We sell model aircraft online under our own label and want a small ducted quadcopter for first-person-view flying, for beginners indoors and in the garden. Most returns in this class come from first-week crashes and parcel damage.

1. Volume is 50,000 a year. The craft with camera and battery should cost us 14 euros or less. The full set with handset and screen sells at about 45 euros.
2. It must fit a tray 145 x 145 x 105 mm, ready to fly, and weigh 70 g or less in the air.
3. It runs on one 3.7 V lithium cell, to suit our charger. It hovers for 0.09 h (5.4 minutes) on a charge, at no more than 17 W.
4. It works with our 2.4 GHz handset and our 5.8 GHz analogue screen. Video power is limited to 25 mW.
5. At half charge, full thrust is at least 1.3 times the weight, for flips.
6. With the camera level, the propeller guards stay out of the picture down to 20 degrees below the horizon. The pilot can set the camera by hand anywhere from level to 25 degrees up, and it stays there in flight.
7. Guards surround the propellers completely. No blade stands above or outside its guard.
8. It survives a 1.5 m fall onto a wooden floor, and nose-first hits on a wall, from -10 to 40 °C.
9. The battery is changed without tools, and nothing sharp bears on the cell.
10. Customers can replace a motor or propeller from a spares bag without soldering.

The maker is a general toy and model firm. It has plastic and rubber moulding, machining, sheet metal work, printing and electronics assembly, and the usual suppliers of motors, cells, radio modules, composites, foam and fasteners.

# The design

**Seventeen watts and one cell**

Hovering for 0.09 h at 17 W takes 1.53 Wh. A 500 mAh cell holds 3.7 x 0.5 = 1.85 Wh, so hover uses 83% of it. I take a 25 x 32 x 8 mm pouch cell of 13 g. With four motors at 20 g and a frame of about 14 g, some 16 g is left for everything else, and I estimate 63 g in flight.

The power limit sets the propeller size. I estimate that a fifth of the cell's power ends up as useful work on the air. Four 52 mm propellers lifting 63 g (0.62 N) need 0.62^1.5 / √(2 x 1.2 x 0.0086) = 3.4 W in the air, or 17 W from the cell. Propellers of 40 mm would need 4.4 W, or 22 W. Going the other way, rings of 68.8 mm would fill the 145 mm tray exactly and leave nothing for wrapping. I settle on 52 mm propellers in rings 60.6 mm over the lip, with centres 68 mm apart. The craft is then 128.6 mm square.

Brushless motors would waste less and last longer, but each needs a three-phase bridge: 24 power switches in all. Brushed motors need four. At 14 euros for the whole craft, I choose brushed 8520 coreless motors, 8.5 mm across and 20 mm long, driving the propellers directly on their 1.0 mm shafts. The motor's own two bronze bushes are the only bearings.

I estimate hover at 17,000 rpm and 0.95 mN m, against 1.2 rated. Full throttle on a full cell is about 23,400 rpm, so the torque rises to 0.95 x (23.4/17)² = 1.8 mN m. That is under the 2.0 peak but over the rating, so full throttle is for bursts, which the controller must time: its limit of 9 A still allows about 1.5 mN m. Thrust at mid charge should be about 97 g, or 1.5 times the weight.

**One moulding for rings, pods and cradle**

A composite plate with four separate ducts would be stiff, but it means five pieces, their screws and more handling. At 50,000 a year a single injection moulding is the cheaper route. I use polypropylene impact copolymer, which stays tough to -20 °C. ABS is stiffer, but at 1.05 against 0.90 g/cm³ the same frame would gain over 2 g.

Everything in the frame draws along the vertical, so the mould needs no slides. The pod windows, motor barbs and battery straps are formed where steel shuts on steel, at 3 degrees. That is why the pod's strap narrows toward its foot.

Each ring has a 0.95 mm wall and a bell mouth. The propeller tips clear the bore by about 1.5 mm, and as drawn every blade stays below the ring's top edge. Three pitched spokes carry each motor pod, and the blades pass more than 3 mm above them. The same duct is turned into four positions, so all spokes have the same hand. This leaves a small steady yaw, which the controller trims out.

The motor is pushed down into its pod. Four ribs are 0.3 mm tight across the can and spring the thin pod out of round. A 0.6 mm barb then snaps over the can's top, with 0.3 mm of it on the flat.

**Seeing over the guards**

The far edge of a front ring is about 69 mm from the lens, measured level. To keep it out of the picture down to 20 degrees, the lens must stand 69 x tan 20° = 25 mm above the rings. A camera on the canopy, some 15 mm above them, would manage only 12 degrees. A camera ahead of the rings would see well, but about 7 g at 64 mm shifts the centre of mass by 7 mm and meets every wall first.

So the camera goes on a three-legged nylon cage, with its pivot 65 mm above the ground and 30 mm above the rings. That gives 24 degrees. The side legs come down in the 7.4 mm gaps between the ducts, and the rear leg stands on the centre line. None of them crosses a propeller's inlet. Only the rear corners of the cage's top reach over the rear rings, 29 mm above them.

The tilt needs no lock. Two silicone bushes are squeezed between the cage's pins and the camera case. Camera, antenna and case weigh about 7 g; even 10 mm off the axis that is 0.7 mN m. I estimate 5 to 15 mN m of friction, which is still to be tested. A tooth on the cage stops the case at 5 degrees down and 30 up.

The camera is a bought unit with a 25 mW, 5.8 GHz analogue transmitter. Its antenna clips to the back of the case and tilts with it, so the tilt doesn't work the coax.

**A soft cell in a hard crash**

A hinged door needs a latch, and a hook or barb would bear on the pouch. Instead the cell slides in from behind, through two smooth straps, under a foam pad on a sloping seat. The pad is squeezed by about 1.5 mm at its front edge and should hold the cell with some 4 N, 30 times its weight. In a nose-first hit the cell pushes on the frame's front wall, not on the foam. A 12 mm gap in that wall lets a finger push the cell out. The room is 25.7 mm wide for a 25 mm cell.

Friction alone would lose the cell in a tail-first fall, and a bare pouch thrown on the floor can be damaged and catch fire. A grip of 30 times its weight is enough only if a 1.5 m fall is stopped over 1500 / 30 = 50 mm, far more than the rings can give. So a silicone band of 60 Shore A runs round the cradle's front and the cell's rear end, which stands 10 mm out of the straps. It is moulded as a ring 24 mm inside, 2.5 mm high and 1.25 mm thick, and sits stretched by 55%. With the battery plug pulled, the leads are folded down through the band and it is slipped on from below by hand, to lie above them. It comes off the same way before the cell is pushed out.

I estimate that the band pulls the cell forward with 8 N at rest, and with 12 N once the cell has slid 15 mm. The falling cell brings 0.013 x 9.81 x 1.5 = 0.19 J. Over those 15 mm the band takes 10 N x 15 mm = 0.15 J and the pad 4 N x 10 mm = 0.04 J. The cell would have to slide 22 mm to leave the straps, so it should stay in them; this is still to be tested. The band weighs 0.3 g, which costs about 0.1 W in hover.

**Board, leads and canopy**

The flight board lies flat between the ducts on two screws. It carries the controller, inertial sensor, 2.4 GHz receiver and four motor switches. Motor leads leave the pod through its window, pass an open eye on the inboard spoke, and run under the ring to two-pin plugs reached from below. These plugs carry 3 A, against 2.6 A at full throttle.

At full throttle on a full cell the whole craft draws about 10.6 A. The battery plug bears 9 A continuously and 15 A in bursts, so the controller cuts the sum to 9 A after 5 s. Pulling this plug is the only isolator.

The canopy is moulded ABS. A vacuum-formed shell would be lighter, but it couldn't carry the two posts that hold up the roof. Two tabs snap over barbs on the frame.

**Putting it together**

The battery pad and the motors go into the frame first, then the board, the motor plugs and the canopy. The camera is built into its cage on the side. The antenna goes into its clip while the camera still hangs loose, because its coax is too short to do this later. The cage then takes three screws from above. The propellers are pressed on last, with each motor supported from below, and the battery and its band follow.

To replace a motor, the customer takes out the battery, unplugs the motor underneath, pulls the propeller, springs the barb back and lifts the motor out. The board is reached by taking off the cage and unclipping the canopy.

**Against the brief**

- Volume: met in the choice of processes; all the plastic pieces are moulded.
- Cost: not costed, and to be quoted before release. Brushed motors, the one-piece frame without slides and the bought camera serve it.
- Tray: met, at 128.6 x 128.6 x about 94 mm with the camera at its worst tilt. That leaves 8 mm a side for wrapping; parcel drops are to be tested.
- Mass: 63 g estimated, to be weighed.
- Single 3.7 V cell: met. Hover time and 17 W: to be tested, with no margin on the power, so mass or losses must come down.
- Radio bands: met; the handset's protocol is still to be matched. Video power: 25 mW at the transmitter, but a dipole's gain of 1.64 makes up to 41 mW e.i.r.p. If the limit is on that, as in the EU, the output must drop to 15 mW.
- Thrust: 1.5 estimated, to be tested.
- View: met, at 24 degrees. Tilt range: met, from 5 down to 30 up. Holding in flight: to be tested.
- Guards: met at the sides, but not shown at the top. The blades end only 0.2 mm below the rings' top edge, with the hubs pressed on to 1.3 mm above the motors; pressing scatter and bending under thrust can use that up, so the hubs must sit lower. The rings are open above and below, so fingers can still reach the blades from there; whether that will do is to be asked of the buyer.
- Falls, wall hits and temperature: to be tested. In a tail-first fall the band should stop the cell after some 15 mm, of the 22 mm that would free it.
- Battery change without tools: met. Nothing sharp on the cell: not yet, as the edges of the finger gap and of the side walls between the straps are drawn square and must be rounded.
- Spares without soldering: met.

Some weak spots stay open. The coax loop is the highest point and touches first in an upside-down landing, so the case needs a hoop over it. The lens stands 7.8 mm ahead of its case, which needs a collar round it. If the pilot leaves the band off, only friction holds the cell, and it can slide out in a hard tail-first fall; the manual must say never to fly without the band, and a stop that works without it is still to be designed. Brushed motors wear out, which is why they unplug.

design.py (build123d, millimetres) builds the pieces and their assembly, and ends with product, the parts list, where each made piece names the folder of its shop programs. Its other words: bodies: what moves as one, the first standing still; joins: how the copies of a body hold; joints: a tree, each at 0 in the pose drawn; holds_by: the pair that keeps a setting, or hand, or load; stops: copies that meet at the end of a range; cables: drawn only; order: each copy with the way it comes from, and how far; show: about six seconds of the product at work; yearly: how many are made in a year; spec: the ratings, loads, sizes and flows of such a product; drives: what moves each axis; tools: tool points with their payload; balances: it walks, flies, swims or balances. Part 1 of 2:

FILE: design.py
"""FPV mini ducted quadcopter. The nose points to -y, the craft's left is +x, the motor pods stand on z = 0."""
import math
from functools import cache

from build123d import *


DRAFT, SHUT_OFF = 0.5, 3  # degrees: on walls, and where the steel of a mould shuts on steel
ON_BASE = (Align.CENTER, Align.CENTER, Align.MIN)
HANGING = (Align.CENTER, Align.CENTER, Align.MAX)

# Rotors: place, way of the inboard spoke, hand (1 anticlockwise from above), way of one blade
ROTOR_SPACING = 68
ARM = ROTOR_SPACING / 2
ROTORS = {
    "front right": ((-ARM, -ARM), 30, 1, -27),
    "front left": ((ARM, -ARM), 150, -1, 50),
    "rear left": ((ARM, ARM), 210, 1, -4),
    "rear right": ((-ARM, ARM), 330, -1, -26),
}
CENTRES = [rotor[0] for rotor in ROTORS.values()]

# Ducts: a cone from the exit up to the bore, then a bell mouth
DUCT_BOTTOM, FLARE_Z, LIP_Z, DUCT_TOP = 22.2, 31.6, 33.7, 34.6
EXIT_R, BORE_R, LIP_R, DUCT_WALL = 26.7, 27.6, 30.3, 0.95
SPOKES = (0, 120, 240)
SPOKE_W, SPOKE_LOW, SPOKE_HIGH, SPOKE_EDGE = 3.1, 24.5, 27.7, 0.65
BLEND_FROM, BLEND_TO, BLEND = 4.6, 6.8, 0.45  # each spoke swells into its pod
ROOT_R, ROOT_W, ROOT_DRAFT = 26.3, 4.6, 2
NOTCH_Y, NOTCH_W, NOTCH_H = -0.55, 2.0, 1.1  # keeps the motor leads off the sliding cell
EYE_FROM, EYE_TO, EYE_IN, EYE_OUT, EYE_BOTTOM, EYE_SILL, EYE_TOP = 5.7, 10.2, 2.7, 3.5, 24, 25, 26.8

# Motor pods: a collar, and a U-shaped strap that is the foot
POD_R, POD_TOP, WINDOW_TOP, FOOT_R = 5.3, 28.2, 19.7, 4.2
STRAP_W = 7.1  # at the collar; it narrows toward the foot by the shut-off angle
POD_FLOOR, LEAD_ROOM, POD_DRAFT = 1.8, 6.0, 0.7

# 8520 coreless motor: 8.5 x 20 over its flush end cap, shaft 1.0
MOTOR_D, MOTOR_L, SHAFT_D, SHAFT_OUT = 8.5, 20, 1.0, 6.4
MOTOR_Z = 8.0
CAN_WALL, TUBE_D, MAGNET_D, MAGNET_L, STATOR_Z, CAP_D, CAP_T = 0.35, 2.6, 6.0, 12.5, 5, 7.2, 0.8
BEARING_D, BEARING_L, COIL_D, COIL_WALL, COMMUTATOR_D = 2.0, 2.0, 7.3, 0.5, 2.0
# Four ribs spring the thin pod out of round: 0.3 tight, of which scatter takes 0.15 and a can 50 K warm 0.06
GRIP_D, GRIP_W, GRIP_TOP = MOTOR_D - 0.3, 2.0, 26.5
POD_BARB, POD_BARB_W, POD_BARB_Z, POD_BARB_TOP = 0.6, 2.4, MOTOR_Z + MOTOR_L + 0.1, 29.4  # snaps 0.3 onto the can's flat top

# Propellers. Blade rows: radius, half width, height of the chord's middle above the hub's foot, rise over the chord, thickness
HUB_D, HUB_H, HUB_Z, PROP_R = 3.6, 5.8, 29.3, 26.2
HUB_BORE, HUB_FLATS = SHAFT_D + 0.1, SHAFT_D - 0.08  # three flats in the bore crush on the shaft
BLADE = [(1.2, 1.15, 4.0, 1.3, 1.2), (6.3, 3.0, 3.6, 2.4, 1.0), (11.4, 4.05, 3.4, 2.6, 0.9),
         (16.5, 4.4, 3.3, 2.4, 0.85), (21.6, 4.25, 3.3, 2.0, 0.8), (26.7, 3.75, 3.3, 1.6, 0.8)]
BLADE_EDGE, CAMBER, TIP_CORNER = 0.5, 0.03, 1.3

# Centre frame
DECK_Z, WEB, WEB_BOTTOM = 30.5, 1.2, 26.5
SIDE_WEB_X, REAR_WEB_Y, NOSE_WEB_Y = 33.7, 44, -22.6
SIDE_SCREW_X, REAR_SCREW_Y, BOSS_D = 36, 46.5, 4.2
TAIL_WEB_Y, BOARD_SCREW_Y = 34, 18
CATCH_X, CATCH_TOP, CATCH_Z, CATCH_W, BARB, CATCH_PLAY = 27, 27, 25.5, 1.8, 0.7, 0.2
LEDGE_R, LEDGE_W = 31.5, 4  # the canopy's wings stand on ledges beside the catches
SCREW_D, SCREW_HEAD, PILOT_D, CLEAR_D = 1.7, 3.2, 1.35, 1.9  # thread-forming pan head screws
CAGE_SCREW_L, BOARD_SCREW_L, BOSS_BOTTOM = 8, 6, 24.5
RELIEF_W, RELIEF_H = 1.4, 1.9  # slots in the tail web that grip the power leads
CAGE_FEET = [(SIDE_SCREW_X, 0), (0, REAR_SCREW_Y), (-SIDE_SCREW_X, 0)]
BOARD_SCREWS = [(0, -BOARD_SCREW_Y), (0, BOARD_SCREW_Y)]

# Battery cradle: a smooth sleeve of two straps. The cell slides in from behind, under a foam pad, up to the front wall
CRADLE_X, CRADLE_FRONT, CRADLE_BOTTOM, CRADLE_FLOOR = 14.1, -14.3, 11.6, 13.1
STRAP_FROM, STRAP_TO, CELL_FRONT, CELL_PLAY = 5.3, 10.4, -11.7, 0.35  # room 25.7 x 9.1, for the largest cell, swollen by 9%
RAMP_L, RAMP_H, MOUTH_L, MOUTH_H = 2.5, 1.1, 1.2, 0.5  # lead-ins on the front strap and round the mouth
MOUTH_FLARE = 10  # degrees: the side walls open toward the mouth and keep their draft
FINGER_W, SILL_H = 12, 1.5  # a gap in the front wall, through which a finger pushes the cell out
CELL_W, CELL_L, CELL_H, CELL_END = 25, 32, 8, 2  # 802530 pouch cell, and its protection board at the end
# Self-adhesive foam in a rim on a sloping seat, so that its underside is a ramp. The cell squeezes its front edge by a quarter,
# and friction holds the cell with some 4 N, 30 times its weight
PAD_L, PAD_W, PAD_T, PAD_CORNER, RIM_H, RIM_GRIP = 22, 7, 6, 1.0, 2.0, 0.3
PAD_PLACE = Location((0, -3.8, 25.1), (24, 0, 0)) * Location((0, PAD_W / 2, 0))
# Silicone band, 60 Shore A, round the cradle's front and the cell's rear end, above the cell's leads. It is drawn as it sits, stretched by 55%;
# it is moulded as a ring 24 inside, 2.5 high and 1.25 thick
BAND_Z, BAND_H, BAND_T, BAND_GRIP = 16.5, 2.0, 1.0, 0.1

# Canopy. Fuselage rows: y, height of the deck, half width at the deck, half width and height of the spine
SHELL = 1.0
SKIRT_R, SKIRT_Z, WING_Z, WING_TIP, TAIL_Y = 30.7, 32.2, 35.7, 28, 40.5
NOSE_Y, NOSE_W, NOSE_L, CHIN_Z, CHIN_TO = -26.7, 7.6, 12, 29.6, -23.5
FUSELAGE = [(-28, 34.7, 5.0, 3.2, 35.3), (-16.5, 35.5, 7.6, 5.4, 37.1), (-5, WING_Z, 8.8, 5.0, 39.4), (6.5, WING_Z, 8.6, 3.4, 40.0),
            (18, 35.3, 7.2, 2.9, 38.7), (29.5, 34.6, 5.6, 2.6, 37.0), (41, 34.0, 4.8, 2.3, 35.3)]
# Cockpit: an egg about a sloping line; distance along it and radius
COCKPIT_AT, COCKPIT_SLOPE = (0, -24.8, 34), 6
COCKPIT = [(0, 0), (2.6, 3.0), (9, 5.4), (19, 6.9), (25.5, 5.5), (29, 0)]
# Blisters on the wings: a low swelling and a ridge on it, each as y of its front centre, radius and rise
BLISTER_X, BLISTER = 18.2, [(2.8, 4.6, 1.1), (1.6, 1.4, 1.6)]
SHOULDER_BLEND = 0.7
TAB_W, TAB_BOTTOM, REST_D, REST_H = 4.4, 24, 1.6, 7

# Camera cage. Legs: outer and inner line as (distance from the centre, height)
PIVOT_Z, YOKE_T = 65, 2.0
YOKE_X, YOKE_Y, YOKE_BAR, YOKE_ARM, YOKE_CORNER = 18.5, 15.5, 4.0, 4.5, 3.2
LEG_W, FOOT_TOP = 3.6, 33
PIN_D, PIN_L = 2.4, 3.9
PIN_ROOT_D, PIN_ROOT_L = 3.6, 4.3
TOOTH_Y, TOOTH_W, TOOTH_H = 10.5, 2.4, 3.6  # the tilt's stop, on the middle of the yoke's bar
BAY_X, BAY_Y, BAY_BEVEL = 5.3, 12.9, 0.8  # the bar is cut back where the antenna and its clip swing
YOKE_TOP, YOKE_UNDER = PIVOT_Z + YOKE_T / 2, PIVOT_Z - YOKE_T / 2
SIDE_LEG = ([(YOKE_X, YOKE_TOP), (23.5, 63.2), (28, 57.7), (31.3, 50), (33, 42), (33.7, FOOT_TOP)],
            [(YOKE_X, YOKE_UNDER), (22.4, 61.7), (26.5, 56.7), (29.6, 49.5), (31.2, 41.8), (32, DECK_Z)])
REAR_LEG = ([(YOKE_Y, YOKE_TOP), (24, 64.8), (32.1, 61.3), (38.7, 54), (42.7, 44), (44.2, FOOT_TOP)],
            [(YOKE_Y, YOKE_UNDER), (23.7, 62.9), (31.1, 59.7), (37.1, 53.1), (40.9, 43.5), (42.5, DECK_Z)])

# Camera case, about the pivot; the seam is the plane y = 0
CASE_W, CASE_H, CASE_FRONT, CASE_BACK, CASE_WALL = 23.6, 19.6, 8.2, 7.7, 1.1
FRONT_CORNER, BACK_CORNER, LENS_HOLE = 3.6, 2.0, 11.4
AERIAL_TAB_X, AERIAL_TAB_W, AERIAL_TAB_PROUD = -4.3, 6.0, 3.4
CASE_SCREWS, DOWELS = [(-9.2, 7.2), (9.2, -7.2)], [(10, 8), (-10, -8)]
POST_D, COLLAR_D, DOWEL_D, DOWEL_L = 3.5, 5, 1.2, 2
CASE_SCREW_D, CASE_SCREW_HEAD, CASE_SCREW_L, CASE_PILOT_D, CASE_SCREW_Y = 1.4, 2.7, 8, 1.15, 3.4
RIB_T, RIB_Z, UNIT_PLAY, UNIT_FLOAT = 1.1, 3.3, 0.15, 0.6  # the back's steps and screw collars stand off the boards by more than their scatter
CUSHION_L, CUSHION_W, CUSHION_T = 8, 5, 4  # self-adhesive foam, squeezed by 30%, presses the boards onto the front's steps
LEAD_NOTCH_Z, LEAD_NOTCH_L, VENT_X, VENT_W, VENT_L = -4.8, 1.4, 4.2, 3.2, 4.5
TILT_RANGE = [-5, 30]
LUG_Y, LUG_T, LUG_FOOT = 12.3, 1.6, -8  # meets the yoke's tooth from below at the low end of the tilt

# Pivot bushes
BUSH_D, BUSH_OUT = 6.0, 2.2
WAIST_D, BUSH_IN, BUSH_SQUEEZE = 4.2, 1.0, 0.3

# Camera with transmitter; M8 x 0.5 lens thread
LENS_D, LENS_TIP, LENS_RIM, LENS_THREAD, GLASS_D, HOLDER_D, HOLDER_TIP = 10.8, -16, 3.8, 8, 3.6, 9.8, -10.6
BEZEL_D = 5.0
UNIT_SIDE, UNIT_T, SENSOR_Y, TRANSMITTER_Y, LENS_BACK = 14.6, 1.0, -4.4, 0.8, -6.5

# Sleeve dipole, about the pivot: its lean backward and across, its steps as (length, diameter), and how far its top is from the clip
ANTENNA_BACK, ANTENNA_ACROSS, ANTENNA_OUT = 4, 20.5, 21.3  # it lies close to the case's back and clear of the yoke
ANTENNA, ANTENNA_MOUTH = [(5.2, 3.2), (14, 4.8), (18, 3.0)], 1.0
# A clip on the case's back grips the whip under the sleeve, so that the dipole tilts with the camera and its coax isn't worked
CLIP_AT, CLIP_L, CLIP_H, CLIP_WALL, CLIP_BARB = (9.0, 8.55, 5.6), 2.0, 1.5, 1.1, 0.5
CLIP_D = ANTENNA[-1][1] - 0.3
CLIP_PLACE = Location(CLIP_AT, (0, -ANTENNA_ACROSS, 0))
CLIP_AXIS = CLIP_PLACE * Location((0, 0, 0), (-ANTENNA_BACK, 0, 0))

# Flight board and its connectors
BOARD_T, BOARD_CLEAR_R, BOARD_WING, BOARD_NOSE, BOARD_TAIL, BOARD_HOLE = 0.8, 31, 21.5, -21.2, 28, 2.0
MOTOR_SOCKETS = {name: (math.copysign(5.2, x), math.copysign(15.2, y)) for name, ((x, y), *_) in ROTORS.items()}  # clear of the cradle, open from below
CAMERA_SOCKET = (-17.5, 0)
SOCKETS = [*MOTOR_SOCKETS.values(), CAMERA_SOCKET]
SOCKET_PITCH, SOCKET_HOLE, SOCKET, PLUG, PLUG_OUT = 1.5, 0.7, (4.5, 3.4, 4.2), (3.6, 2.4, 3.2), 1.4  # 1.5 mm, two pins
SUPPLY_PADS, SUPPLY_HOLE = [(-1.6, 25.8), (1.6, 25.8)], 1.2
POWER_PITCH, POWER_SOCKET, POWER_PLUG, POWER_AT = 2.0, (5.9, 4.5, 7), (4.7, 3.3, 4), (0, 39, 10.2)  # 2.0 mm, two pins
PLUG_PRESS = 0.04
AERIAL_PAD = (-2.2, -14.4)
MOTOR_WIRE, CAMERA_WIRE, POWER_WIRE, COAX = 0.8, 0.8, 1.6, 1.0  # over the insulation: AWG 26, AWG 28 and AWG 22


def taper(height, draft=DRAFT):
    return height * math.tan(math.radians(draft))


def facing_down(z):
    return Plane((0, 0, z), x_dir=(-1, 0, 0), z_dir=(0, 0, -1))


def turned(profile, axis=Axis.Z):
    """A round piece from its half section (radius, distance along the axis)."""
    with BuildPart() as piece:
        with BuildSketch(Plane.XZ if axis == Axis.Z else Plane.XY):
            Polygon(*profile, align=None)
        revolve(axis=axis)
    return piece.part


# ---------------------------------------------------------------- frame
def lip_cone(bottom):
    """The room under a duct's lip, down to that height."""
    return turned([(0, bottom), (LIP_R + (LIP_Z - bottom) * 0.05, bottom), (LIP_R, LIP_Z), (0, LIP_Z)])


def duct_room():
    """All that lies inside the middle of a duct's wall."""
    return turned([(0, DUCT_BOTTOM), (EXIT_R + DUCT_WALL / 2, DUCT_BOTTOM), (BORE_R + DUCT_WALL / 2, FLARE_Z), (LIP_R - 0.8, LIP_Z + 0.3), (0, LIP_Z + 0.3)])


def grip_rib(foot):
    """A rib on +x with a lead-in; it grips the can hardest at that height."""
    grip = GRIP_D / 2
    ring = turned([(grip - taper(foot - MOTOR_Z), MOTOR_Z), (grip + 1, MOTOR_Z), (grip + 1, POD_TOP), (grip + 0.6, POD_TOP), (grip + taper(GRIP_TOP - foot), GRIP_TOP)])
    with BuildPart() as rib:
        with BuildSketch(Plane.YZ):
            with Locations((0, MOTOR_Z)):
                Trapezoid(GRIP_W + 2 * taper(foot - MOTOR_Z, 1), POD_TOP - MOTOR_Z, 89, align=(Align.CENTER, Align.MIN))
        extrude(amount=POD_R + 1)
        add(ring, mode=Mode.INTERSECT)
    return rib.part


def barb_strip(profile):
    """The slice of a pod, on -x, that its barb takes up, within a profile of (distance from the axis, height)."""
    with BuildPart() as strip:
        with BuildSketch(Plane.YZ):
            Trapezoid(POD_BARB_W + 2 * taper(POD_BARB_TOP, SHUT_OFF), POD_BARB_TOP, 90 - SHUT_OFF, align=(Align.CENTER, Align.MIN))
        extrude(amount=-POD_R - 1)
        with BuildSketch(Plane.XZ):
            Polygon(*[(-r, z) for r, z in profile], align=None)
        extrude(amount=POD_R, both=True, mode=Mode.INTERSECT)
    return strip.part


def pod_barb():
    """A barb with a lead-in, on the rib that grips the can's top."""
    tip, back = MOTOR_D / 2 - POD_BARB, POD_R - 0.4
    return barb_strip([(tip, WINDOW_TOP), (back, WINDOW_TOP), (back, POD_TOP), (back - 0.1, POD_BARB_TOP), (MOTOR_D / 2 + 0.1, POD_BARB_TOP), (tip, POD_BARB_Z + 0.3)])


@cache
def barb_shaft():
    """The room under the barb, open down through the foot."""
    tip, grip = MOTOR_D / 2 - POD_BARB - 0.05, GRIP_D / 2
    return barb_strip([(tip - taper(POD_BARB_Z, SHUT_OFF), 0), (grip + taper(POD_BARB_Z), 0), (grip, POD_BARB_Z), (tip, POD_BARB_Z)])


@cache
def pod_windows():
    """One on each side of the strap, below the collar."""
    with BuildPart() as windows:
        with BuildSketch(Plane.XZ):
            half = STRAP_W / 2
            Polygon((half - taper(WINDOW_TOP, SHUT_OFF), 0), (POD_R + 1, 0), (POD_R + 1, WINDOW_TOP), (half, WINDOW_TOP), align=None)
            mirror(about=Plane.YZ)
        extrude(amount=POD_R + 1, both=True)
    return windows.part


def spoke_section(r, swell=0):
    """Across a spoke on +x, at that radius: a plate pitched as a stator vane, with a land at each edge."""
    half, high, low = SPOKE_W / 2, SPOKE_HIGH + swell, SPOKE_LOW - swell
    edge = SPOKE_EDGE + 2 * swell
    corners = [(-half, high), (-half, high - edge), (half - SPOKE_EDGE, low), (half, low), (half, low + edge), (SPOKE_EDGE - half, high)]
    return Face(Wire.make_polygon([(r, y, z) for y, z in corners]))


def spoke_root():
    """The pad where a spoke on +x meets the ring; it runs down to the ring's edge."""
    with BuildPart() as root:
        with BuildSketch(Plane.XZ):
            Polygon((ROOT_R + 0.1, DUCT_BOTTOM), (EXIT_R + 0.4, DUCT_BOTTOM), (BORE_R - 0.1, SPOKE_HIGH + 0.8), (ROOT_R, SPOKE_HIGH),
                    (ROOT_R, SPOKE_LOW + SPOKE_EDGE / 2), align=None)
        extrude(amount=ROOT_W, both=True)
        with BuildSketch(Plane.YZ):
            with Locations((0, DUCT_BOTTOM)):
                Trapezoid(ROOT_W, FLARE_Z - DUCT_BOTTOM, 90 - ROOT_DRAFT, align=(Align.CENTER, Align.MIN))
        extrude(amount=LIP_R, mode=Mode.INTERSECT)
    return root.part


@cache
def pod_room():
    """The motor's seat, less the ribs that grip the can (one in the collar, two up the strap), and the room for the leads below it."""
    r, strap_rib, collar_rib = MOTOR_D / 2, grip_rib(MOTOR_Z), grip_rib(WINDOW_TOP)
    with BuildPart() as room:
        add(turned([(0, MOTOR_Z), (r + 0.05, MOTOR_Z), (r + 0.05 + taper(POD_TOP - MOTOR_Z), POD_TOP), (0, POD_TOP)]))
        add(collar_rib, mode=Mode.SUBTRACT)
        with PolarLocations(0, 2, 90):
            add(strap_rib, mode=Mode.SUBTRACT)
        with BuildSketch(Plane.YZ) as loop:
            half = LEAD_ROOM / 2
            Polygon((0.1 - half, POD_FLOOR), (half - 0.1, POD_FLOOR), (half, MOTOR_Z), (-half, MOTOR_Z), align=None)
            fillet(loop.vertices().group_by(Axis.Y)[0], 2.3)
        extrude(amount=STRAP_W / 2, both=True)
    return room.part


def lead_notch():
    return Solid.make_box(4, NOTCH_W, NOTCH_H, Plane((ROOT_R - 1, NOTCH_Y - NOTCH_W / 2, DUCT_BOTTOM)))


@cache
def duct():
    """One duct with its pod and spokes; the inboard spoke lies along +x."""
    seat, root, windows, barb, shaft = pod_room(), spoke_root(), pod_windows(), pod_barb(), barb_shaft()
    with BuildPart() as spoke:
        loft([spoke_section(BLEND_FROM, BLEND), spoke_section(BLEND_TO)], ruled=True)
        extrude(spoke_section(0), amount=ROOT_R + 0.5, dir=(1, 0, 0))
    with BuildPart() as unit:
        # Pod, with a window on each side below the collar
        with BuildSketch(Plane.XZ) as pod:
            waist = SPOKE_LOW + SPOKE_EDGE / 2
            Polygon((0, 0), (POD_R - taper(waist, POD_DRAFT), 0), (POD_R, waist), (POD_R - taper(POD_TOP - waist, 1), POD_TOP), (0, POD_TOP), align=None)
            fillet(pod.vertices().group_by(Axis.Y)[0].sort_by(Axis.X)[-1], FOOT_R)
        revolve(axis=Axis.Z)
        add(windows, mode=Mode.SUBTRACT)
        # Ring with its bell mouth
        with BuildSketch(Plane.XZ):
            with BuildLine():
                neck, crest = (BORE_R + DUCT_WALL, FLARE_Z - 0.1), (LIP_R - 0.45, DUCT_TOP)
                Polyline(neck, (EXIT_R + DUCT_WALL, DUCT_BOTTOM), (EXIT_R, DUCT_BOTTOM), (BORE_R, FLARE_Z))
                RadiusArc((BORE_R, FLARE_Z), crest, 3.3)
                RadiusArc(crest, (LIP_R, DUCT_TOP - 0.45), 0.46)
                Line((LIP_R, DUCT_TOP - 0.45), (LIP_R, LIP_Z))
                RadiusArc((LIP_R, LIP_Z), neck, -2.6)
            make_face()
        revolve(axis=Axis.Z)
        # Spokes, each with its root pad. All four ducts have the same hand; the controller trims out the steady yaw that this gives
        for angle in SPOKES:
            add([spoke.part, root], rotation=(0, 0, angle))
        # Eye for the motor leads: open toward the pod, with a low sill that they leave over
        half = SPOKE_W / 2
        with BuildSketch(Plane.XY.offset(EYE_BOTTOM)):
            Polygon((EYE_FROM, -EYE_IN), (EYE_FROM, -EYE_OUT), (EYE_TO, -EYE_OUT), (EYE_TO, -half), (EYE_TO - 1, -half), (EYE_TO - 1, -EYE_IN), align=None)
        extrude(amount=EYE_TOP - EYE_BOTTOM)
        with Locations((EYE_TO - 0.5, -(EYE_IN + half) / 2, EYE_SILL)):
            Box(1, EYE_IN - half, EYE_TOP - EYE_SILL, align=ON_BASE, mode=Mode.SUBTRACT)
        with BuildSketch(Plane.YZ.offset(EYE_TO - 1)):
            Polygon((-half, EYE_BOTTOM), (half - SPOKE_EDGE, EYE_BOTTOM), (half - SPOKE_EDGE, SPOKE_LOW + 0.3), (-half, SPOKE_HIGH - 0.3), align=None)
        extrude(amount=1)
        add([seat, lead_notch()], mode=Mode.SUBTRACT)
        add(barb)
        add(shaft, mode=Mode.SUBTRACT)
    return unit.part


def duct_places():
    return [Location((*centre, 0), (0, 0, way)) for centre, way, *_ in ROTORS.values()]


def wing_ledges():
    """Where the catches' webs rise to the canopy's rim, on both sides of each tab."""
    low = CATCH_TOP - 1
    step = turned([(0, low), (LEDGE_R + taper(SKIRT_Z - low, SHUT_OFF), low), (LEDGE_R, SKIRT_Z), (0, SKIRT_Z)])
    with BuildPart() as steps:
        with Locations(*CENTRES):
            add(step)
    with BuildPart() as ledges:
        with BuildSketch(Plane.XZ):
            with Locations(*[(side * (CATCH_X - WEB / 2), low) for side in (-1, 1)]):
                Trapezoid(LEDGE_W, LIP_Z - low, 90 - SHUT_OFF, align=(Align.CENTER, Align.MIN))
        extrude(amount=ARM / 2, both=True)
        add(steps.part, mode=Mode.INTERSECT)
    return ledges.part


@cache
def well():
    """The open room between the lips, above the webs."""
    cone, ledges = lip_cone(CATCH_TOP - 1), wing_ledges()
    with BuildPart() as room:
        with BuildSketch(Plane.XZ):
            Polygon((0, DECK_Z), (CATCH_X - 3.5, DECK_Z), (CATCH_X - 3, CATCH_TOP), (CATCH_X + 3, CATCH_TOP), (CATCH_X + 3.5, DECK_Z), (ARM + 6, DECK_Z),
                    (ARM + 6.2, LIP_Z), (0, LIP_Z), align=None)
            mirror(about=Plane.YZ)
        extrude(amount=REAR_SCREW_Y + 4, both=True)
        with Locations(*CENTRES):
            add(cone, mode=Mode.SUBTRACT)
        add(ledges, mode=Mode.SUBTRACT)
    return room.part


def cradle_end(z):
    """The rear strap's rear edge at that height."""
    return STRAP_TO + taper(z - CRADLE_BOTTOM, SHUT_OFF)


def cradle_plan(z):
    """The sleeve at that height: the front wall, the side walls, and their flare at the mouth."""
    x, front, end = CELL_W / 2 + CELL_PLAY + taper(z - CRADLE_FLOOR), CELL_FRONT - taper(z - CRADLE_FLOOR), cradle_end(z) + 0.1
    knee = STRAP_TO - MOUTH_L
    side = [(x, front), (x, knee), (x + taper(end - knee, MOUTH_FLARE), end)]
    return Face(Wire.make_polygon([(u, v, z) for u, v in side] + [(-u, v, z) for u, v in side[::-1]]))


@cache
def cradle_room():
    """The inside of the cradle, from the straps' floor with its lead-ins up, and the finger gap in the front wall."""
    sill = CRADLE_FLOOR + SILL_H
    with BuildPart() as gap:
        with BuildSketch(Plane.XZ):
            half, lean = FINGER_W / 2, taper(LIP_Z - sill, SHUT_OFF)
            Polygon((-half, sill), (half, sill), (half + lean, LIP_Z), (-half - lean, LIP_Z), align=None)
        extrude(amount=-2 * CRADLE_FRONT)
        with BuildSketch(Plane.YZ):
            face = CELL_FRONT - WEB - 0.2
            Polygon((face, sill), (CELL_FRONT + 1, sill), (CELL_FRONT + 1, LIP_Z), (face - lean, LIP_Z), align=None)
        extrude(amount=CRADLE_X, both=True, mode=Mode.INTERSECT)
    with BuildPart() as room:
        loft([cradle_plan(CRADLE_BOTTOM), cradle_plan(LIP_Z)], ruled=True)
        with BuildSketch(Plane.YZ):
            floor, low, mouth = CRADLE_FLOOR, CRADLE_FLOOR - RAMP_H, CRADLE_FLOOR - MOUTH_H
            Polygon((CRADLE_FRONT, floor), (-STRAP_FROM - RAMP_L, floor), (-STRAP_FROM, low), (STRAP_FROM - MOUTH_L, low), (STRAP_FROM + MOUTH_H, floor),
                    (STRAP_TO - MOUTH_L, floor), (STRAP_TO + MOUTH_L, mouth - MOUTH_H), (STRAP_TO + MOUTH_L, 0), (CRADLE_FRONT, 0), align=None)
        extrude(amount=CRADLE_X, both=True, mode=Mode.SUBTRACT)
        add(gap.part)
    return room.part


def strap_gap(above_seat):
    """The wedge between the straps, up to a plane that lies that far above the pad's seat."""
    with BuildPart() as gap:
        with BuildSketch(Plane.YZ):
            with Locations((0, CRADLE_BOTTOM)):
                Trapezoid(2 * STRAP_FROM, LIP_Z - CRADLE_BOTTOM, 90 - SHUT_OFF, align=(Align.CENTER, Align.MIN))
        extrude(amount=CRADLE_X + 1, both=True)
        split(bisect_by=Plane(PAD_PLACE).offset(above_seat), keep=Keep.BOTTOM)
    return gap.part


def pad_beam():
    """The sloping seat of the pad with its rim, from side wall to side wall."""
    wedge, seat, rim = strap_gap(WEB), strap_gap(0), strap_gap(-RIM_H)
    with BuildPart() as hollow:
        with BuildSketch(Plane.XY.offset(DUCT_BOTTOM)):
            Rectangle(CELL_W + 0.2, 4 * STRAP_FROM)
        extrude(amount=DECK_Z - DUCT_BOTTOM, taper=1)
        add(rim, mode=Mode.INTERSECT)
    with BuildPart() as pocket:
        with BuildSketch(Plane.XY.offset(DUCT_BOTTOM)):
            with Locations((0, PAD_PLACE.position.Y + RIM_GRIP)):
                RectangleRounded(PAD_L - 2 * RIM_GRIP, PAD_W - 2 * RIM_GRIP, PAD_CORNER)
        extrude(amount=DECK_Z - DUCT_BOTTOM, taper=DRAFT)
        add(seat, mode=Mode.INTERSECT)
    with BuildPart() as beam:
        with Locations((0, 0, DUCT_BOTTOM)):
            Box(2 * CRADLE_X - 1, 4 * STRAP_FROM, DECK_Z - DUCT_BOTTOM, align=ON_BASE)
        add(wedge, mode=Mode.INTERSECT)
        add([hollow.part, pocket.part], mode=Mode.SUBTRACT)
    return beam.part


@cache
def cradle():
    """Two straps that hang from side walls, a front wall between two cheeks, and the pad's beam."""
    inside, beam, height = cradle_room(), pad_beam(), LIP_Z - CRADLE_BOTTOM
    with BuildPart() as sleeve:
        with BuildSketch(Plane.XZ) as across:
            foot = CRADLE_X - taper(height)
            Polygon((-foot, CRADLE_BOTTOM), (foot, CRADLE_BOTTOM), (CRADLE_X, LIP_Z), (-CRADLE_X, LIP_Z), align=None)
            fillet(across.vertices().group_by(Axis.Y)[0], 1.0)
        extrude(amount=BOARD_SCREW_Y - 1, both=True)
        # Below the ducts it ends at the cheeks and at the mouth, and is open between the straps
        with BuildSketch(Plane.YZ):
            cheek, roof = CRADLE_FRONT - taper(DUCT_BOTTOM - CRADLE_BOTTOM), DUCT_BOTTOM
            Polygon((-BOARD_SCREW_Y, CRADLE_BOTTOM), (CRADLE_FRONT, CRADLE_BOTTOM), (cheek, roof), (-BOARD_SCREW_Y, roof), align=None)
            Polygon((STRAP_TO, CRADLE_BOTTOM), (BOARD_SCREW_Y, CRADLE_BOTTOM), (BOARD_SCREW_Y, roof), (cradle_end(roof), roof), align=None)
            with Locations((0, CRADLE_BOTTOM)):
                Trapezoid(2 * STRAP_FROM, roof - CRADLE_BOTTOM, 90 - SHUT_OFF, align=(Align.CENTER, Align.MIN))
        extrude(amount=CRADLE_X + 1, both=True, mode=Mode.SUBTRACT)
        # Only the side walls run on into the ducts
        with BuildSketch(Plane.XY.offset(CRADLE_BOTTOM)):
            with Locations((0, CELL_FRONT - WEB)):
                Rectangle(2 * (foot - 1), BOARD_SCREW_Y, align=(Align.CENTER, Align.MAX))
        extrude(amount=height, taper=DRAFT, mode=Mode.SUBTRACT)
        with BuildSketch(Plane.XY.offset(DUCT_BOTTOM)):
            with Locations((0, STRAP_TO - MOUTH_L)):
                Rectangle(CELL_W + 2 * CELL_PLAY, BOARD_SCREW_Y, align=(Align.CENTER, Align.MIN))
        extrude(amount=LIP_Z - DUCT_BOTTOM, taper=DRAFT, mode=Mode.SUBTRACT)
        add(inside, mode=Mode.SUBTRACT)
        add(beam)
    return sleeve.part


@cache
def make_frame():
    unit, opening, sleeve, bore = duct(), well(), cradle(), duct_room()
    r = PILOT_D / 2
    pilot = turned([(0, BOSS_BOTTOM), (r - taper(DECK_Z - BOSS_BOTTOM, 0.7), BOSS_BOTTOM), (r, DECK_Z - 0.25), (r + 0.25, DECK_Z), (0, DECK_Z)])
    with BuildPart() as frame:
        add(sleeve)
        # Webs from duct to duct, and the screw bosses on them
        with BuildSketch(facing_down(LIP_Z)):
            with GridLocations(2 * SIDE_WEB_X, 0, 2, 1):
                Rectangle(WEB, 14)
            with Locations((0, REAR_WEB_Y), (0, TAIL_WEB_Y), *BOARD_SCREWS):
                Rectangle(26, WEB)
        extrude(amount=LIP_Z - WEB_BOTTOM, taper=DRAFT)
        with BuildSketch(facing_down(LIP_Z)):
            with Locations((0, NOSE_WEB_Y)):
                Rectangle(20, WEB)
            with GridLocations(2 * CATCH_X - WEB, 0, 2, 1):
                Rectangle(WEB, 16)
        extrude(amount=LIP_Z - TAB_BOTTOM, taper=DRAFT)
        with BuildSketch(facing_down(DECK_Z)):
            for x, y in CAGE_FEET:
                with Locations(Location((x, y), math.degrees(math.atan2(y, x))) * Location((-0.3, 0))):
                    RectangleRounded(BOSS_D + 0.6, BOSS_D, 1.5)
            with Locations(*BOARD_SCREWS):
                Circle(BOSS_D / 2 - 0.2)
        extrude(amount=DECK_Z - BOSS_BOTTOM, taper=DRAFT)
        with Locations(*[(x, TAIL_WEB_Y, WEB_BOTTOM) for x, _ in SUPPLY_PADS]):
            Box(RELIEF_W, 2 * WEB, RELIEF_H, align=ON_BASE, mode=Mode.SUBTRACT)
        add(opening, mode=Mode.SUBTRACT)
        # Barbs for the canopy's tabs
        with BuildSketch(Plane.XZ):
            Polygon((CATCH_X - 0.5, CATCH_Z), (CATCH_X + BARB, CATCH_Z), (CATCH_X + BARB, CATCH_Z + 0.4), (CATCH_X - 0.1, CATCH_TOP), (CATCH_X - 0.5, CATCH_TOP), align=None)
            mirror(about=Plane.YZ)
        extrude(amount=CATCH_W / 2, both=True)
        with Locations(*duct_places()):
            add(bore, mode=Mode.SUBTRACT)
            add(unit)
        with Locations(*CAGE_FEET, *BOARD_SCREWS):
            add(pilot, mode=Mode.SUBTRACT)
    return frame.part


# ---------------------------------------------------------------- propellers
def blade_section(row, hand):
    """A cambered section with a land at each edge. The leading edge is the higher one."""
    r, half, z, rise, thick = row
    crown, land = z + 2 * half * CAMBER, Vector(0, 0, BLADE_EDGE / 2)
    lead, trail = Vector(r, hand * half, z + rise / 2), Vector(r, -hand * half, z - rise / 2)
    return Face(Wire([Edge.make_three_point_arc(trail + land, (r, 0, crown + thick / 2), lead + land), Edge.make_line(lead + land, lead - land),
                      Edge.make_three_point_arc(lead - land, (r, 0, crown - thick / 2), trail - land), Edge.make_line(trail - land, trail + land)]))


def propeller(hand):
    with BuildPart() as blade:
        loft([blade_section(row, hand) for row in BLADE])
        with BuildSketch() as tip:
            half, end = BLADE[-1][1] - 0.5, PROP_R - 0.2
            Polygon((0, -half - 16), (end, -half), (end, half), (0, half + 16), align=None)
            fillet(tip.vertices().group_by(Axis.X)[-1], TIP_CORNER)
        extrude(amount=HUB_H + 1, mode=Mode.INTERSECT)
    r, bore = HUB_D / 2, HUB_BORE / 2
    hub = turned([(0, 0), (r - 0.25, 0), (r, HUB_H - 3.2), (r, HUB_H - 0.3), (r - 0.3, HUB_H), (0, HUB_H)])
    with BuildPart() as prop:
        add(hub)
        with BuildSketch():
            Circle(bore)
            RegularPolygon(HUB_FLATS / 2, 3, major_radius=False, mode=Mode.INTERSECT)
        extrude(amount=HUB_H, mode=Mode.SUBTRACT)
        Cone(bore + 0.25, bore - 0.25, 0.6, align=ON_BASE, mode=Mode.SUBTRACT)
        with PolarLocations(0, 3):
            add(blade.part)
    return prop.part


@cache
def make_propeller_ccw():
    return propeller(1)


@cache
def make_propeller_cw():
    return propeller(-1)


# ---------------------------------------------------------------- canopy
def fuselage_section(row, inset):
    """Deck, blend, sloping flank, round shoulder and crowned spine."""
    y, deck, base, spine, top = row
    deck, top, base, spine = deck - inset, top - inset, base - 0.45 * inset, spine - 0.45 * inset
    corner, foot, shoulder = Vector(base, y, deck), Vector(base + 1.6, y, deck), Vector(spine, y, top - 0.25)
    knee = corner + (shoulder - corner) * 0.25
    low, far = TAB_BOTTOM - 3 - inset, WING_TIP + 3
    flank, ridge = shoulder + (corner - shoulder).normalized() * SHOULDER_BLEND, Vector(spine - SHOULDER_BLEND, y, top - 0.14)
    right = [Edge.make_line((far, y, low), (far, y, deck)), Edge.make_line((far, y, deck), foot), Edge.make_bezier(foot, corner, knee), Edge.make_line(knee, flank),
             Edge.make_bezier(flank, shoulder, ridge)]
    crown = Edge.make_three_point_arc(ridge, (0, y, top), (-ridge.X, y, ridge.Z))
    return Face(Wire([*right, crown, *[edge.mirror(Plane.YZ) for edge in right[::-1]], Edge.make_line((-far, y, low), (far, y, low))]))


def canopy_plan(z, inset, back):
    """Nose, wing tips and tail at that height, each drawn back by that much."""
    with BuildSketch(Plane.XY.offset(z)) as plan:
        with BuildLine():
            nose = EllipticalCenterArc((0, NOSE_Y + NOSE_L + back), NOSE_W - inset - min(back, 0), NOSE_L - inset, start_angle=215, arc_size=110)
            tip, tail = WING_TIP - inset - back, TAIL_Y - inset - back
            Polyline(nose @ 1, (tip, (nose @ 1).Y), (tip, tail), (-tip, tail), (-tip, (nose @ 0).Y), nose @ 0)
        make_face()
    return plan.sketch.face()


@cache
def canopy_body(inset):
    """The canopy as a solid that runs on below its rim; with an inset, the room inside it."""
    low, knee, bevel = TAB_BOTTOM - 1 - inset, WING_Z - 0.9 - 0.55 * inset, 0.7
    r, lean, high = SKIRT_R + inset, taper(knee - low, 1), knee + 9
    scallop = turned([(0, low - 1), (r - lean, low - 1), (r, knee), (r + 9 * bevel, high), (0, high)])
    with BuildPart() as plan:
        loft([canopy_plan(low, inset, -lean), canopy_plan(knee - 0.2, inset, 0), canopy_plan(high - 0.2, inset, 9 * bevel)], ruled=True)
    with BuildPart() as egg:
        with BuildSketch():
            with BuildLine():
                length = COCKPIT[-1][0]
                points = [(0, inset), *[(radius - inset, along) for along, radius in COCKPIT[1:-1]], (0, length - inset)]
                Spline(points, tangents=[(1, 0), (-1, 0)], tangent_scalars=[0.9, 0.9])
                Line(points[-1], points[0])
            make_face()
        revolve(axis=Axis.Y)
    with BuildPart() as body:
        loft([fuselage_section(row, inset) for row in FUSELAGE])
        with Locations(Location(COCKPIT_AT, (COCKPIT_SLOPE, 0, 0)) * Location((0, 0, 0), (0, 90, 0))):
            add(egg.part)
        for y, radius, rise in BLISTER[:1] if inset else BLISTER:
            with Locations(*[(x, y, WING_Z + rise - radius) for x in (-BLISTER_X, BLISTER_X)]):
                add(capsule(radius - inset))
        add(plan.part, mode=Mode.INTERSECT)
        with Locations(*CENTRES):
            add(scallop, mode=Mode.SUBTRACT)
    return body.part


def capsule(radius):
    """A round nose at the origin, running back along +y."""
    with BuildPart() as piece:
        with BuildSketch(Plane.YZ):
            with BuildLine():
                RadiusArc((-radius, 0), (0, -radius), -radius)
                Polyline((0, -radius), (9, -radius), (9, 0), (-radius, 0))
            make_face()
        revolve(axis=Axis.Y)
    return piece.part


@cache
def canopy_reach(margin):
    """All above the canopy's rim, which dips at the chin and at the two tabs."""
    with BuildPart() as reach:
        with Locations((0, 0, SKIRT_Z)):
            Box(2 * margin, 2 * margin, margin, align=ON_BASE)
        with BuildSketch(facing_down(SKIRT_Z)):
            with Locations((0, CHIN_TO - 3)):
                Rectangle(2 * NOSE_W, 6)
        extrude(amount=SKIRT_Z - CHIN_Z, taper=3)
        with BuildSketch(facing_down(SKIRT_Z)):
            with GridLocations(2 * WING_TIP + 1, 0, 2, 1):
                Rectangle(6, TAB_W + 0.8)
        extrude(amount=SKIRT_Z - TAB_BOTTOM, taper=3)
    return reach.part


@cache
def canopy_rests():
    """Two posts that stand on the nose and tail webs; each ends inside the roof."""
    under_roof = canopy_body(SHELL / 2)
    with BuildPart() as rests:
        with Locations((0, NOSE_WEB_Y, DECK_Z), (0, TAIL_WEB_Y, DECK_Z)):
            Cone(REST_D / 2, REST_D / 2 + taper(REST_H, 1), REST_H, align=ON_BASE)
        add(under_roof, mode=Mode.INTERSECT)
    return rests.part


def tab_window(side):
    wide, high = CATCH_W + 2 * CATCH_PLAY, CATCH_TOP - CATCH_Z + 2 * CATCH_PLAY
    return Solid.make_box(4, wide, high, Plane((side * WING_TIP - 2, -wide / 2, CATCH_Z - CATCH_PLAY)))


@cache
def make_canopy():
    outer, room, reach, rests = canopy_body(0), canopy_body(SHELL), canopy_reach(TAIL_Y + 10), canopy_rests()
    with BuildPart() as canopy:
        add(outer)
        add(room, mode=Mode.SUBTRACT)
        add(reach, mode=Mode.INTERSECT)
        add(rests)
        add([tab_window(side) for side in (-1, 1)], mode=Mode.SUBTRACT)
    return canopy.part


# ---------------------------------------------------------------- camera cage
def leg_line(points):
    start, second = Vector(*points[0]), Vector(*points[1])
    return Edge.make_spline([Vector(*point) for point in points], tangents=[((second - start).normalized() + Vector(1, 0)).normalized(), Vector(0.04, -1)])


def leg(lines, screw):
    """An arched leg along +x, and its foot."""
    outer, inner = lines
    height = YOKE_TOP - DECK_Z
    wide = LEG_W + 2 * taper(height)
    with BuildPart() as arch:
        with BuildSketch(Plane.XZ):
            with BuildLine():
                add([leg_line(outer), leg_line(inner)])
                Line(outer[0], inner[0])
                Polyline(outer[-1], (outer[-1][0], DECK_Z), inner[-1])
            make_face()
        extrude(amount=LEG_W, both=True)
        with BuildSketch(Plane.XY.offset(DECK_Z)) as foot:
            with Locations((screw + BOSS_D / 2, 0)):
                Rectangle(BOSS_D + 1.2, wide + 0.2, align=(Align.MAX, Align.CENTER))
            fillet(foot.vertices().group_by(Axis.X)[-1], 1.6)
        extrude(amount=FOOT_TOP - DECK_Z, taper=DRAFT)
        with BuildSketch(Plane.YZ):
            with Locations((0, DECK_Z)):
                Trapezoid(wide, height, 90 - DRAFT, align=(Align.CENTER, Align.MIN))
        extrude(amount=screw + BOSS_D, mode=Mode.INTERSECT)
        with Locations((screw, 0, FOOT_TOP)):
            Hole(CLEAR_D / 2, FOOT_TOP - DECK_Z)
    return arch.part


@cache
def make_cage():
    side, rear = leg(SIDE_LEG, SIDE_SCREW_X), leg(REAR_LEG, REAR_SCREW_Y)
    inner = YOKE_X - YOKE_ARM
    with BuildPart() as cage:
        with BuildSketch(Plane.XY.offset(PIVOT_Z)) as yoke:
            front = LEG_W / 2 + 0.2
            with Locations((0, -front)):
                Rectangle(2 * YOKE_X, YOKE_Y + front, align=(Align.CENTER, Align.MIN))
                Rectangle(2 * inner, YOKE_Y - YOKE_BAR + front, align=(Align.CENTER, Align.MIN), mode=Mode.SUBTRACT)
            fillet(yoke.vertices().group_by(Axis.Y)[2], YOKE_CORNER)
            fillet(yoke.vertices().group_by(Axis.Y)[1], 1.2)
            with Locations((inner, BAY_Y)):
                RectangleRounded(inner - BAY_X, YOKE_Y / 2, 1.2, align=(Align.MAX, Align.MAX), mode=Mode.SUBTRACT)
        extrude(amount=YOKE_T / 2, both=True)
        with BuildSketch(Plane.YZ.offset(BAY_X)):
            Polygon((YOKE_Y - YOKE_BAR, PIVOT_Z), (BAY_Y, PIVOT_Z), (BAY_Y + BAY_BEVEL, YOKE_TOP), (YOKE_Y - YOKE_BAR, YOKE_TOP), align=None)
        extrude(amount=inner - BAY_X, mode=Mode.SUBTRACT)
        # Tooth: the case's back lies on its sloping face at the top of the tilt
        with BuildSketch(Plane.YZ):
            up = math.radians(TILT_RANGE[1])
            nose, crest = (TOOTH_Y * math.cos(up) - CASE_BACK) / math.sin(up), (CASE_BACK + TOOTH_H * math.sin(up)) / math.cos(up)
            with Locations((0, PIVOT_Z)):
                Polygon((TOOTH_Y, -YOKE_T / 2), (YOKE_Y - 1, -YOKE_T / 2), (YOKE_Y - 1, YOKE_T / 2), (crest + 1, TOOTH_H), (crest, TOOTH_H), (TOOTH_Y, nose), align=None)
        extrude(amount=TOOTH_W / 2, both=True)
        with PolarLocations(0, 2):
            add(side)
        add(rear, rotation=(0, 0, 90))
        # Pivot pins, with a lead-in for the bushes, on round roots that fade into the arms
        with BuildSketch(Plane.XY.offset(PIVOT_Z)):
            r = PIN_D / 2
            Polygon((inner - PIN_L, 0), (inner + PIN_ROOT_L, 0), (inner + PIN_ROOT_L, YOKE_T / 2 - 0.1), (inner + 0.8, PIN_ROOT_D / 2), (inner, PIN_ROOT_D / 2), (inner, r),
                    (inner - PIN_L + 0.4, r), (inner - PIN_L, r - 0.4), align=None)
            mirror(about=Plane.YZ)
        revolve(axis=Axis((0, 0, PIVOT_Z), (1, 0, 0)))
    return cage.part


# ---------------------------------------------------------------- camera case
@cache
def case_body(way, inset):
    """One half of the case as a solid (way -1: the front); with an inset, the room inside it."""
    depth, corner = (CASE_FRONT, FRONT_CORNER) if way < 0 else (CASE_BACK, BACK_CORNER)
    half, high, deep = CASE_W / 2 - inset, CASE_H / 2 - inset, depth - inset
    lean = taper(deep, 1)
    with BuildPart() as body:
        with BuildSketch() as plan:
            Polygon((-half, 0), (half, 0), (half - lean, way * deep), (lean - half, way * deep), align=None)
            fillet(plan.vertices().group_by(Axis.Y)[0 if way < 0 else -1], corner - inset)
        extrude(amount=CASE_H, both=True)
        with BuildSketch(Plane.YZ):
            Polygon((-way * deep, -high - lean), (-way * deep, high + lean), (2 * way * deep, high - 2 * lean), (2 * way * deep, 2 * lean - high), align=None)
        extrude(amount=CASE_W, both=True, mode=Mode.INTERSECT)
        fillet([edge for edge in body.edges() if abs(edge.center().Z) > high - 0.5 and abs(edge.center().Y) > 0.1], 0.5)
    return body.part


def case_half(way, seat):
    """The hollow half with corner posts, stepped ribs whose steps lie at y = seat, and the notches that close round the bushes.
    In the back, two posts widen round the screws' heads."""
    outer, room, limit = case_body(way, 0), case_body(way, CASE_WALL), case_body(way, CASE_WALL / 2)
    floor = Plane((0, way * CASE_FRONT, 0), x_dir=(1, 0, 0), z_dir=(0, -way, 0))
    with BuildPart() as fittings:
        with BuildSketch(floor):
            with Locations(*[(x + math.copysign(1, x), way * (z + math.copysign(1, z))) for x, z in DOWELS + CASE_SCREWS]):
                RectangleRounded(POST_D + 2, POST_D + 2, POST_D / 2)
        extrude(amount=CASE_FRONT, taper=DRAFT)
        for reach, length in ((UNIT_SIDE / 2 + UNIT_PLAY, CASE_FRONT - 0.3), (UNIT_SIDE / 2 - 1.1, CASE_FRONT - abs(seat))):
            with BuildSketch(floor):
                with GridLocations(2 * reach + 6, 2 * RIB_Z, 2, 2):
                    Rectangle(6, RIB_T + 0.1)
                with GridLocations(0, 2 * reach + 6, 1, 2):
                    Rectangle(RIB_T + 0.1, 6)
            extrude(amount=length, taper=DRAFT)
        if way > 0:
            with BuildSketch(floor):
                with Locations(*[(x + math.copysign(1, x), z + math.copysign(1, z)) for x, z in CASE_SCREWS]):
                    RectangleRounded(COLLAR_D + 2, COLLAR_D + 2, COLLAR_D / 2)
            extrude(amount=CASE_FRONT - CASE_SCREW_Y + 1, taper=DRAFT)
        add(limit, mode=Mode.INTERSECT)
    with BuildPart() as half:
        add(outer)
        add(room, mode=Mode.SUBTRACT)
        add(fittings.part)
        Cylinder(WAIST_D / 2 - 0.1, CASE_W + 2, rotation=(0, 90, 0), mode=Mode.SUBTRACT)
    return half.part


@cache
def make_case_front():
    shell, r = case_half(-1, SENSOR_Y), DOWEL_D / 2
    dowel = turned([(0, 0), (r, 0), (r, DOWEL_L - 0.3), (r - 0.2, DOWEL_L), (0, DOWEL_L)], Axis.Y)
    mouth, deep = CASE_PILOT_D / 2, CASE_SCREW_L - CASE_SCREW_Y + 1.5
    pilot = turned([(0, 0), (mouth + 0.2, 0), (mouth, -0.2), (mouth - taper(deep), -deep), (0, -deep)], Axis.Y)
    with BuildPart() as front:
        add(shell)
        with Locations(Plane.XZ.offset(CASE_FRONT)):
            Hole(LENS_HOLE / 2, 2 * CASE_WALL)
        with Locations(*[(x, 0, z) for x, z in DOWELS]):
            add(dowel)
        with Locations(*[(x, 0, z) for x, z in CASE_SCREWS]):
            add(pilot, mode=Mode.SUBTRACT)
    return front.part


@cache
def antenna_bed():
    """The groove in which the dipole lies. The sleeve's shoulder stops on its step, and the clip's barb narrows its mouth."""
    (top, _), (sleeve, d), _ = ANTENNA
    r, step = CLIP_D / 2, ANTENNA_OUT - top - sleeve
    with BuildPart() as bed:
        with BuildSketch():
            Circle(r)
            with Locations((r, 0)):
                Rectangle(CLIP_D - CLIP_BARB, 2 * CLIP_H, align=(Align.MAX, Align.MIN))
        extrude(amount=CASE_H / 2, both=True)
        add(turned([(0, step - 0.6), (r + 0.15, step - 0.6), (d / 2 + 0.05, step + 0.6), (d / 2 + 0.05, CASE_H / 2), (0, CASE_H / 2)]))
    return bed.part.moved(CLIP_AXIS)


def clip_window(short=0):
    """The opening through the wall under the clip's barb; it ends that far short of the barb's tip."""
    deep, tip = 4.5, CLIP_H - 0.3
    with BuildPart() as window:
        with BuildSketch(Plane((CLIP_BARB / 2 - CLIP_D / 2, tip - deep, 0), x_dir=(1, 0, 0), z_dir=(0, 1, 0))):
            Rectangle(CLIP_BARB + 0.1 + 2 * taper(deep, SHUT_OFF), CLIP_L + 0.1 + 2 * taper(deep, SHUT_OFF))
        extrude(amount=deep - short, taper=SHUT_OFF)
    return window.part.moved(CLIP_PLACE)


def antenna_clip():
    """The clip's block, and the swelling inside the case that keeps the wall's thickness behind the groove."""
    room = case_body(1, CASE_WALL / 2)
    (top, _), (sleeve, d), _ = ANTENNA
    step = ANTENNA_OUT - top - sleeve
    swelling = turned([(0, -CASE_H / 2), (CLIP_D / 2 + CASE_WALL, -CASE_H / 2), (CLIP_D / 2 + CASE_WALL, step - 1.2), (d / 2 + CASE_WALL, step), (d / 2 + CASE_WALL, CASE_H / 2), (0, CASE_H / 2)])
    with BuildPart() as clip:
        add(swelling.moved(CLIP_AXIS))
        add(room, mode=Mode.INTERSECT)
        with Locations(CLIP_PLACE * Location((0, CLIP_H, 0))):
            Box(CLIP_D + 2 * CLIP_WALL, CLIP_AT[1] + CLIP_H - CASE_BACK + BACK_CORNER, CLIP_L, align=(Align.CENTER, Align.MAX, Align.CENTER))
    return clip.part


def tilt_lug():
    """A gusset on the case's back; its top lies flat under the yoke's tooth at the low end of the tilt."""
    down, root = math.radians(-TILT_RANGE[0]), CASE_BACK - CASE_WALL / 2
    top = lambda y: -YOKE_T / 2 / math.cos(down) - y * math.tan(down)
    with BuildPart() as lug:
        with BuildSketch(Plane.YZ):
            Polygon((root, top(root)), (root, LUG_FOOT), (LUG_Y, top(LUG_Y) - 1.2), (LUG_Y, top(LUG_Y)), align=None)
        extrude(amount=LUG_T, both=True)
        with BuildSketch():
            with Locations((0, root)):
                Trapezoid(LUG_T, LUG_Y - root, 88, align=(Align.CENTER, Align.MIN))
        extrude(amount=-CASE_H, mode=Mode.INTERSECT)
    return lug.part

@cache
def make_case_back():
    clip, bed, window, lug = antenna_clip(), antenna_bed(), clip_window(1), tilt_lug()
    shell, shank, head = case_half(1, TRANSMITTER_Y + UNIT_T + UNIT_FLOAT), CASE_SCREW_D / 2 + 0.1, CASE_SCREW_HEAD / 2 + 0.1
    recess = turned([(0, 0), (shank, 0), (shank, CASE_SCREW_Y), (head, CASE_SCREW_Y), (head + taper(CASE_BACK - CASE_SCREW_Y, 0.7), CASE_BACK), (0, CASE_BACK)], Axis.Y)
    with BuildPart() as back:
        add([shell, clip, lug])
        add([bed, window], mode=Mode.SUBTRACT)
        with Locations(*[Plane.XZ * Location(at) for at in DOWELS]):
            CounterSinkHole(DOWEL_D / 2 + 0.1, DOWEL_D / 2 + 0.2, CASE_BACK - 2.5, 90)
        with Locations(*[(x, 0, z) for x, z in CASE_SCREWS]):
            add(recess, mode=Mode.SUBTRACT)
        # Slot for the transmitter's tab, two vents under it, and a notch that pinches the supply lead
        with Locations((AERIAL_TAB_X, 0, CASE_H / 2)):
            Box(AERIAL_TAB_W + 1, 2 * (TRANSMITTER_Y + UNIT_T + 1), 2.4 * CASE_WALL, mode=Mode.SUBTRACT)
        with Locations((-CASE_W / 2, 0, LEAD_NOTCH_Z)):
            Box(2.4 * CASE_WALL, 2 * LEAD_NOTCH_L, CAMERA_WIRE + 0.2, mode=Mode.SUBTRACT)
        with Locations((0, 0, -CASE_H / 2)), GridLocations(2 * VENT_X, 0, 2, 1):
            Box(VENT_W, 2 * VENT_L, 2.4 * CASE_WALL, mode=Mode.SUBTRACT)
    return back.part


@cache
def make_bush():
    """A grommet along z; z = 0 is the case's outer face."""
    with BuildPart() as bush:
        with BuildSketch(Plane.XZ) as side:
            r, waist, bore, inside = BUSH_D / 2, WAIST_D / 2, (PIN_D - BUSH_SQUEEZE) / 2, -CASE_WALL - BUSH_IN
            Polygon((bore, inside), (r - 0.3, inside), (r - 0.3, -CASE_WALL), (waist, -CASE_WALL), (waist, 0), (r, 0), (r, BUSH_OUT), (bore, BUSH_OUT), align=None)
            fillet(side.vertices().group_by(Axis.Y)[-1], 0.5)
        revolve(axis=Axis.Z)
    return bush.part


# ---------------------------------------------------------------- flight board and pads
def socket_pins(at):
    return [(at[0] + side * SOCKET_PITCH / 2, at[1]) for side in (-1, 1)]


@cache
def board_outline():
    with BuildSketch() as outline:
        with Locations((0, (BOARD_NOSE + BOARD_TAIL) / 2)):
            Rectangle(2 * BOARD_WING, BOARD_TAIL - BOARD_NOSE)
        with Locations(*CENTRES):
            Circle(BOARD_CLEAR_R, mode=Mode.SUBTRACT)
        fillet(outline.vertices(), 1.0)
    return outline.face()


def make_flight_board():
    outline = board_outline()
    with BuildPart() as board:
        extrude(outline, amount=BOARD_T, dir=(0, 0, 1))
        for places, d in ((BOARD_SCREWS, BOARD_HOLE), (SUPPLY_PADS, SUPPLY_HOLE), ([AERIAL_PAD, *(pin for at in SOCKETS for pin in socket_pins(at))], SOCKET_HOLE)):
            with Locations(*places):
                Hole(d / 2)
    return board.part


def foam_block(length, width, thickness):
    with BuildPart() as pad:
        with BuildSketch():
            RectangleRounded(length, width, PAD_CORNER)
        extrude(amount=thickness)
    return pad.part


def make_pad():
    return foam_block(PAD_L, PAD_W, PAD_T)


def make_band():
    """Stands on z = 0; it bites a little into all that it runs round."""
    x, half, rear = CRADLE_X - taper(LIP_Z - BAND_Z) - BAND_GRIP, CELL_W / 2, CELL_FRONT + CELL_L
    side = [(x, CRADLE_FRONT + BAND_GRIP), (x, STRAP_TO), (half - BAND_GRIP, rear - CELL_END), (half - CELL_END, rear - BAND_GRIP)]
    way = side + [(-u, v) for u, v in side[::-1]]
    with BuildPart() as band:
        with BuildSketch():
            Polygon(*way, align=None)
            offset(amount=BAND_T)
            Polygon(*way, align=None, mode=Mode.SUBTRACT)
        extrude(amount=BAND_H)
    return band.part


def make_camera_pad():
    return foam_block(CUSHION_L, CUSHION_W, CUSHION_T)


# ---------------------------------------------------------------- bought parts
def make_motor_can():
    """Steel shell; its central tube carries the magnet and the bearings, and its foot is rolled in round the end cap."""
    r, inner, lid = MOTOR_D / 2, MOTOR_D / 2 - CAN_WALL, MOTOR_L - CAN_WALL
    return turned([(r - 0.15, 0), (r, 0.15), (r, MOTOR_L - 0.3), (r - 0.3, MOTOR_L), (BEARING_D / 2, MOTOR_L), (BEARING_D / 2, STATOR_Z),
                   (TUBE_D / 2, STATOR_Z), (TUBE_D / 2, lid), (inner, lid), (inner, CAN_WALL), (CAP_D / 2, CAN_WALL), (CAP_D / 2, 0)])


def make_motor_magnet():
    return turned([(TUBE_D / 2, 0), (MAGNET_D / 2, 0), (MAGNET_D / 2, MAGNET_L), (TUBE_D / 2, MAGNET_L)])


def make_motor_bearing():
    bore = SHAFT_D / 2 + 0.02
    return turned([(bore, 0), (BEARING_D / 2, 0), (BEARING_D / 2, BEARING_L), (bore, BEARING_L)])


def make_motor_cap():
    """Flush end cap with its two brushes; the shaft's end runs on its floor."""
    r = CAP_D / 2
    cup = turned([(0, 0), (r, 0), (r, 3), (r - 0.9, 3), (r - 0.9, CAP_T), (0, CAP_T)])
    with BuildPart() as cap:
        add(cup)
        with Locations((0, 0, 1.8)), PolarLocations(COMMUTATOR_D / 2 + 0.03, 2):
            Box(2, 0.6, 1, align=(Align.MIN, Align.CENTER, Align.MIN))
    return cap.part


def make_motor_rotor():
    """Shaft, commutator and self-supporting cup winding."""
    r, top, drum, coil, disc = SHAFT_D / 2, MOTOR_L + SHAFT_OUT, COMMUTATOR_D / 2, COIL_D / 2, STATOR_Z - 1.4
    return turned([(0, CAP_T + 0.03), (r, CAP_T + 0.03), (r, 1.4), (drum, 1.4), (drum, disc), (coil, disc), (coil, MOTOR_L - 1.2), (coil - COIL_WALL, MOTOR_L - 1.2),
                   (coil - COIL_WALL, disc + 0.9), (drum, disc + 0.9), (drum, STATOR_Z - 0.05), (r, STATOR_Z - 0.05), (r, top - 0.15), (r - 0.15, top), (0, top)])


def make_camera():
    """Sensor board with its lens holder, and the header to the transmitter."""
    with BuildPart() as camera:
        with BuildSketch(Plane.XZ.offset(-SENSOR_Y)):
            Rectangle(UNIT_SIDE, UNIT_SIDE)
        extrude(amount=-UNIT_T)
        with BuildSketch(Plane.XZ.offset(-SENSOR_Y)):
            RectangleRounded(HOLDER_D + 0.6, HOLDER_D + 0.6, 1)
        extrude(amount=2)
        with BuildSketch(Plane.XZ.offset(-SENSOR_Y)):
            Circle(HOLDER_D / 2)
        extrude(amount=SENSOR_Y - HOLDER_TIP)
        with Locations(Plane.XZ.offset(-HOLDER_TIP)):
            Hole(LENS_THREAD / 2, SENSOR_Y - HOLDER_TIP - 0.8)
        with BuildSketch(Plane.XZ.offset(-TRANSMITTER_Y)):
            with GridLocations(0, UNIT_SIDE - 4, 1, 2):
                Rectangle(5, 1.3)
        extrude(amount=TRANSMITTER_Y - SENSOR_Y - UNIT_T)
    return camera.part
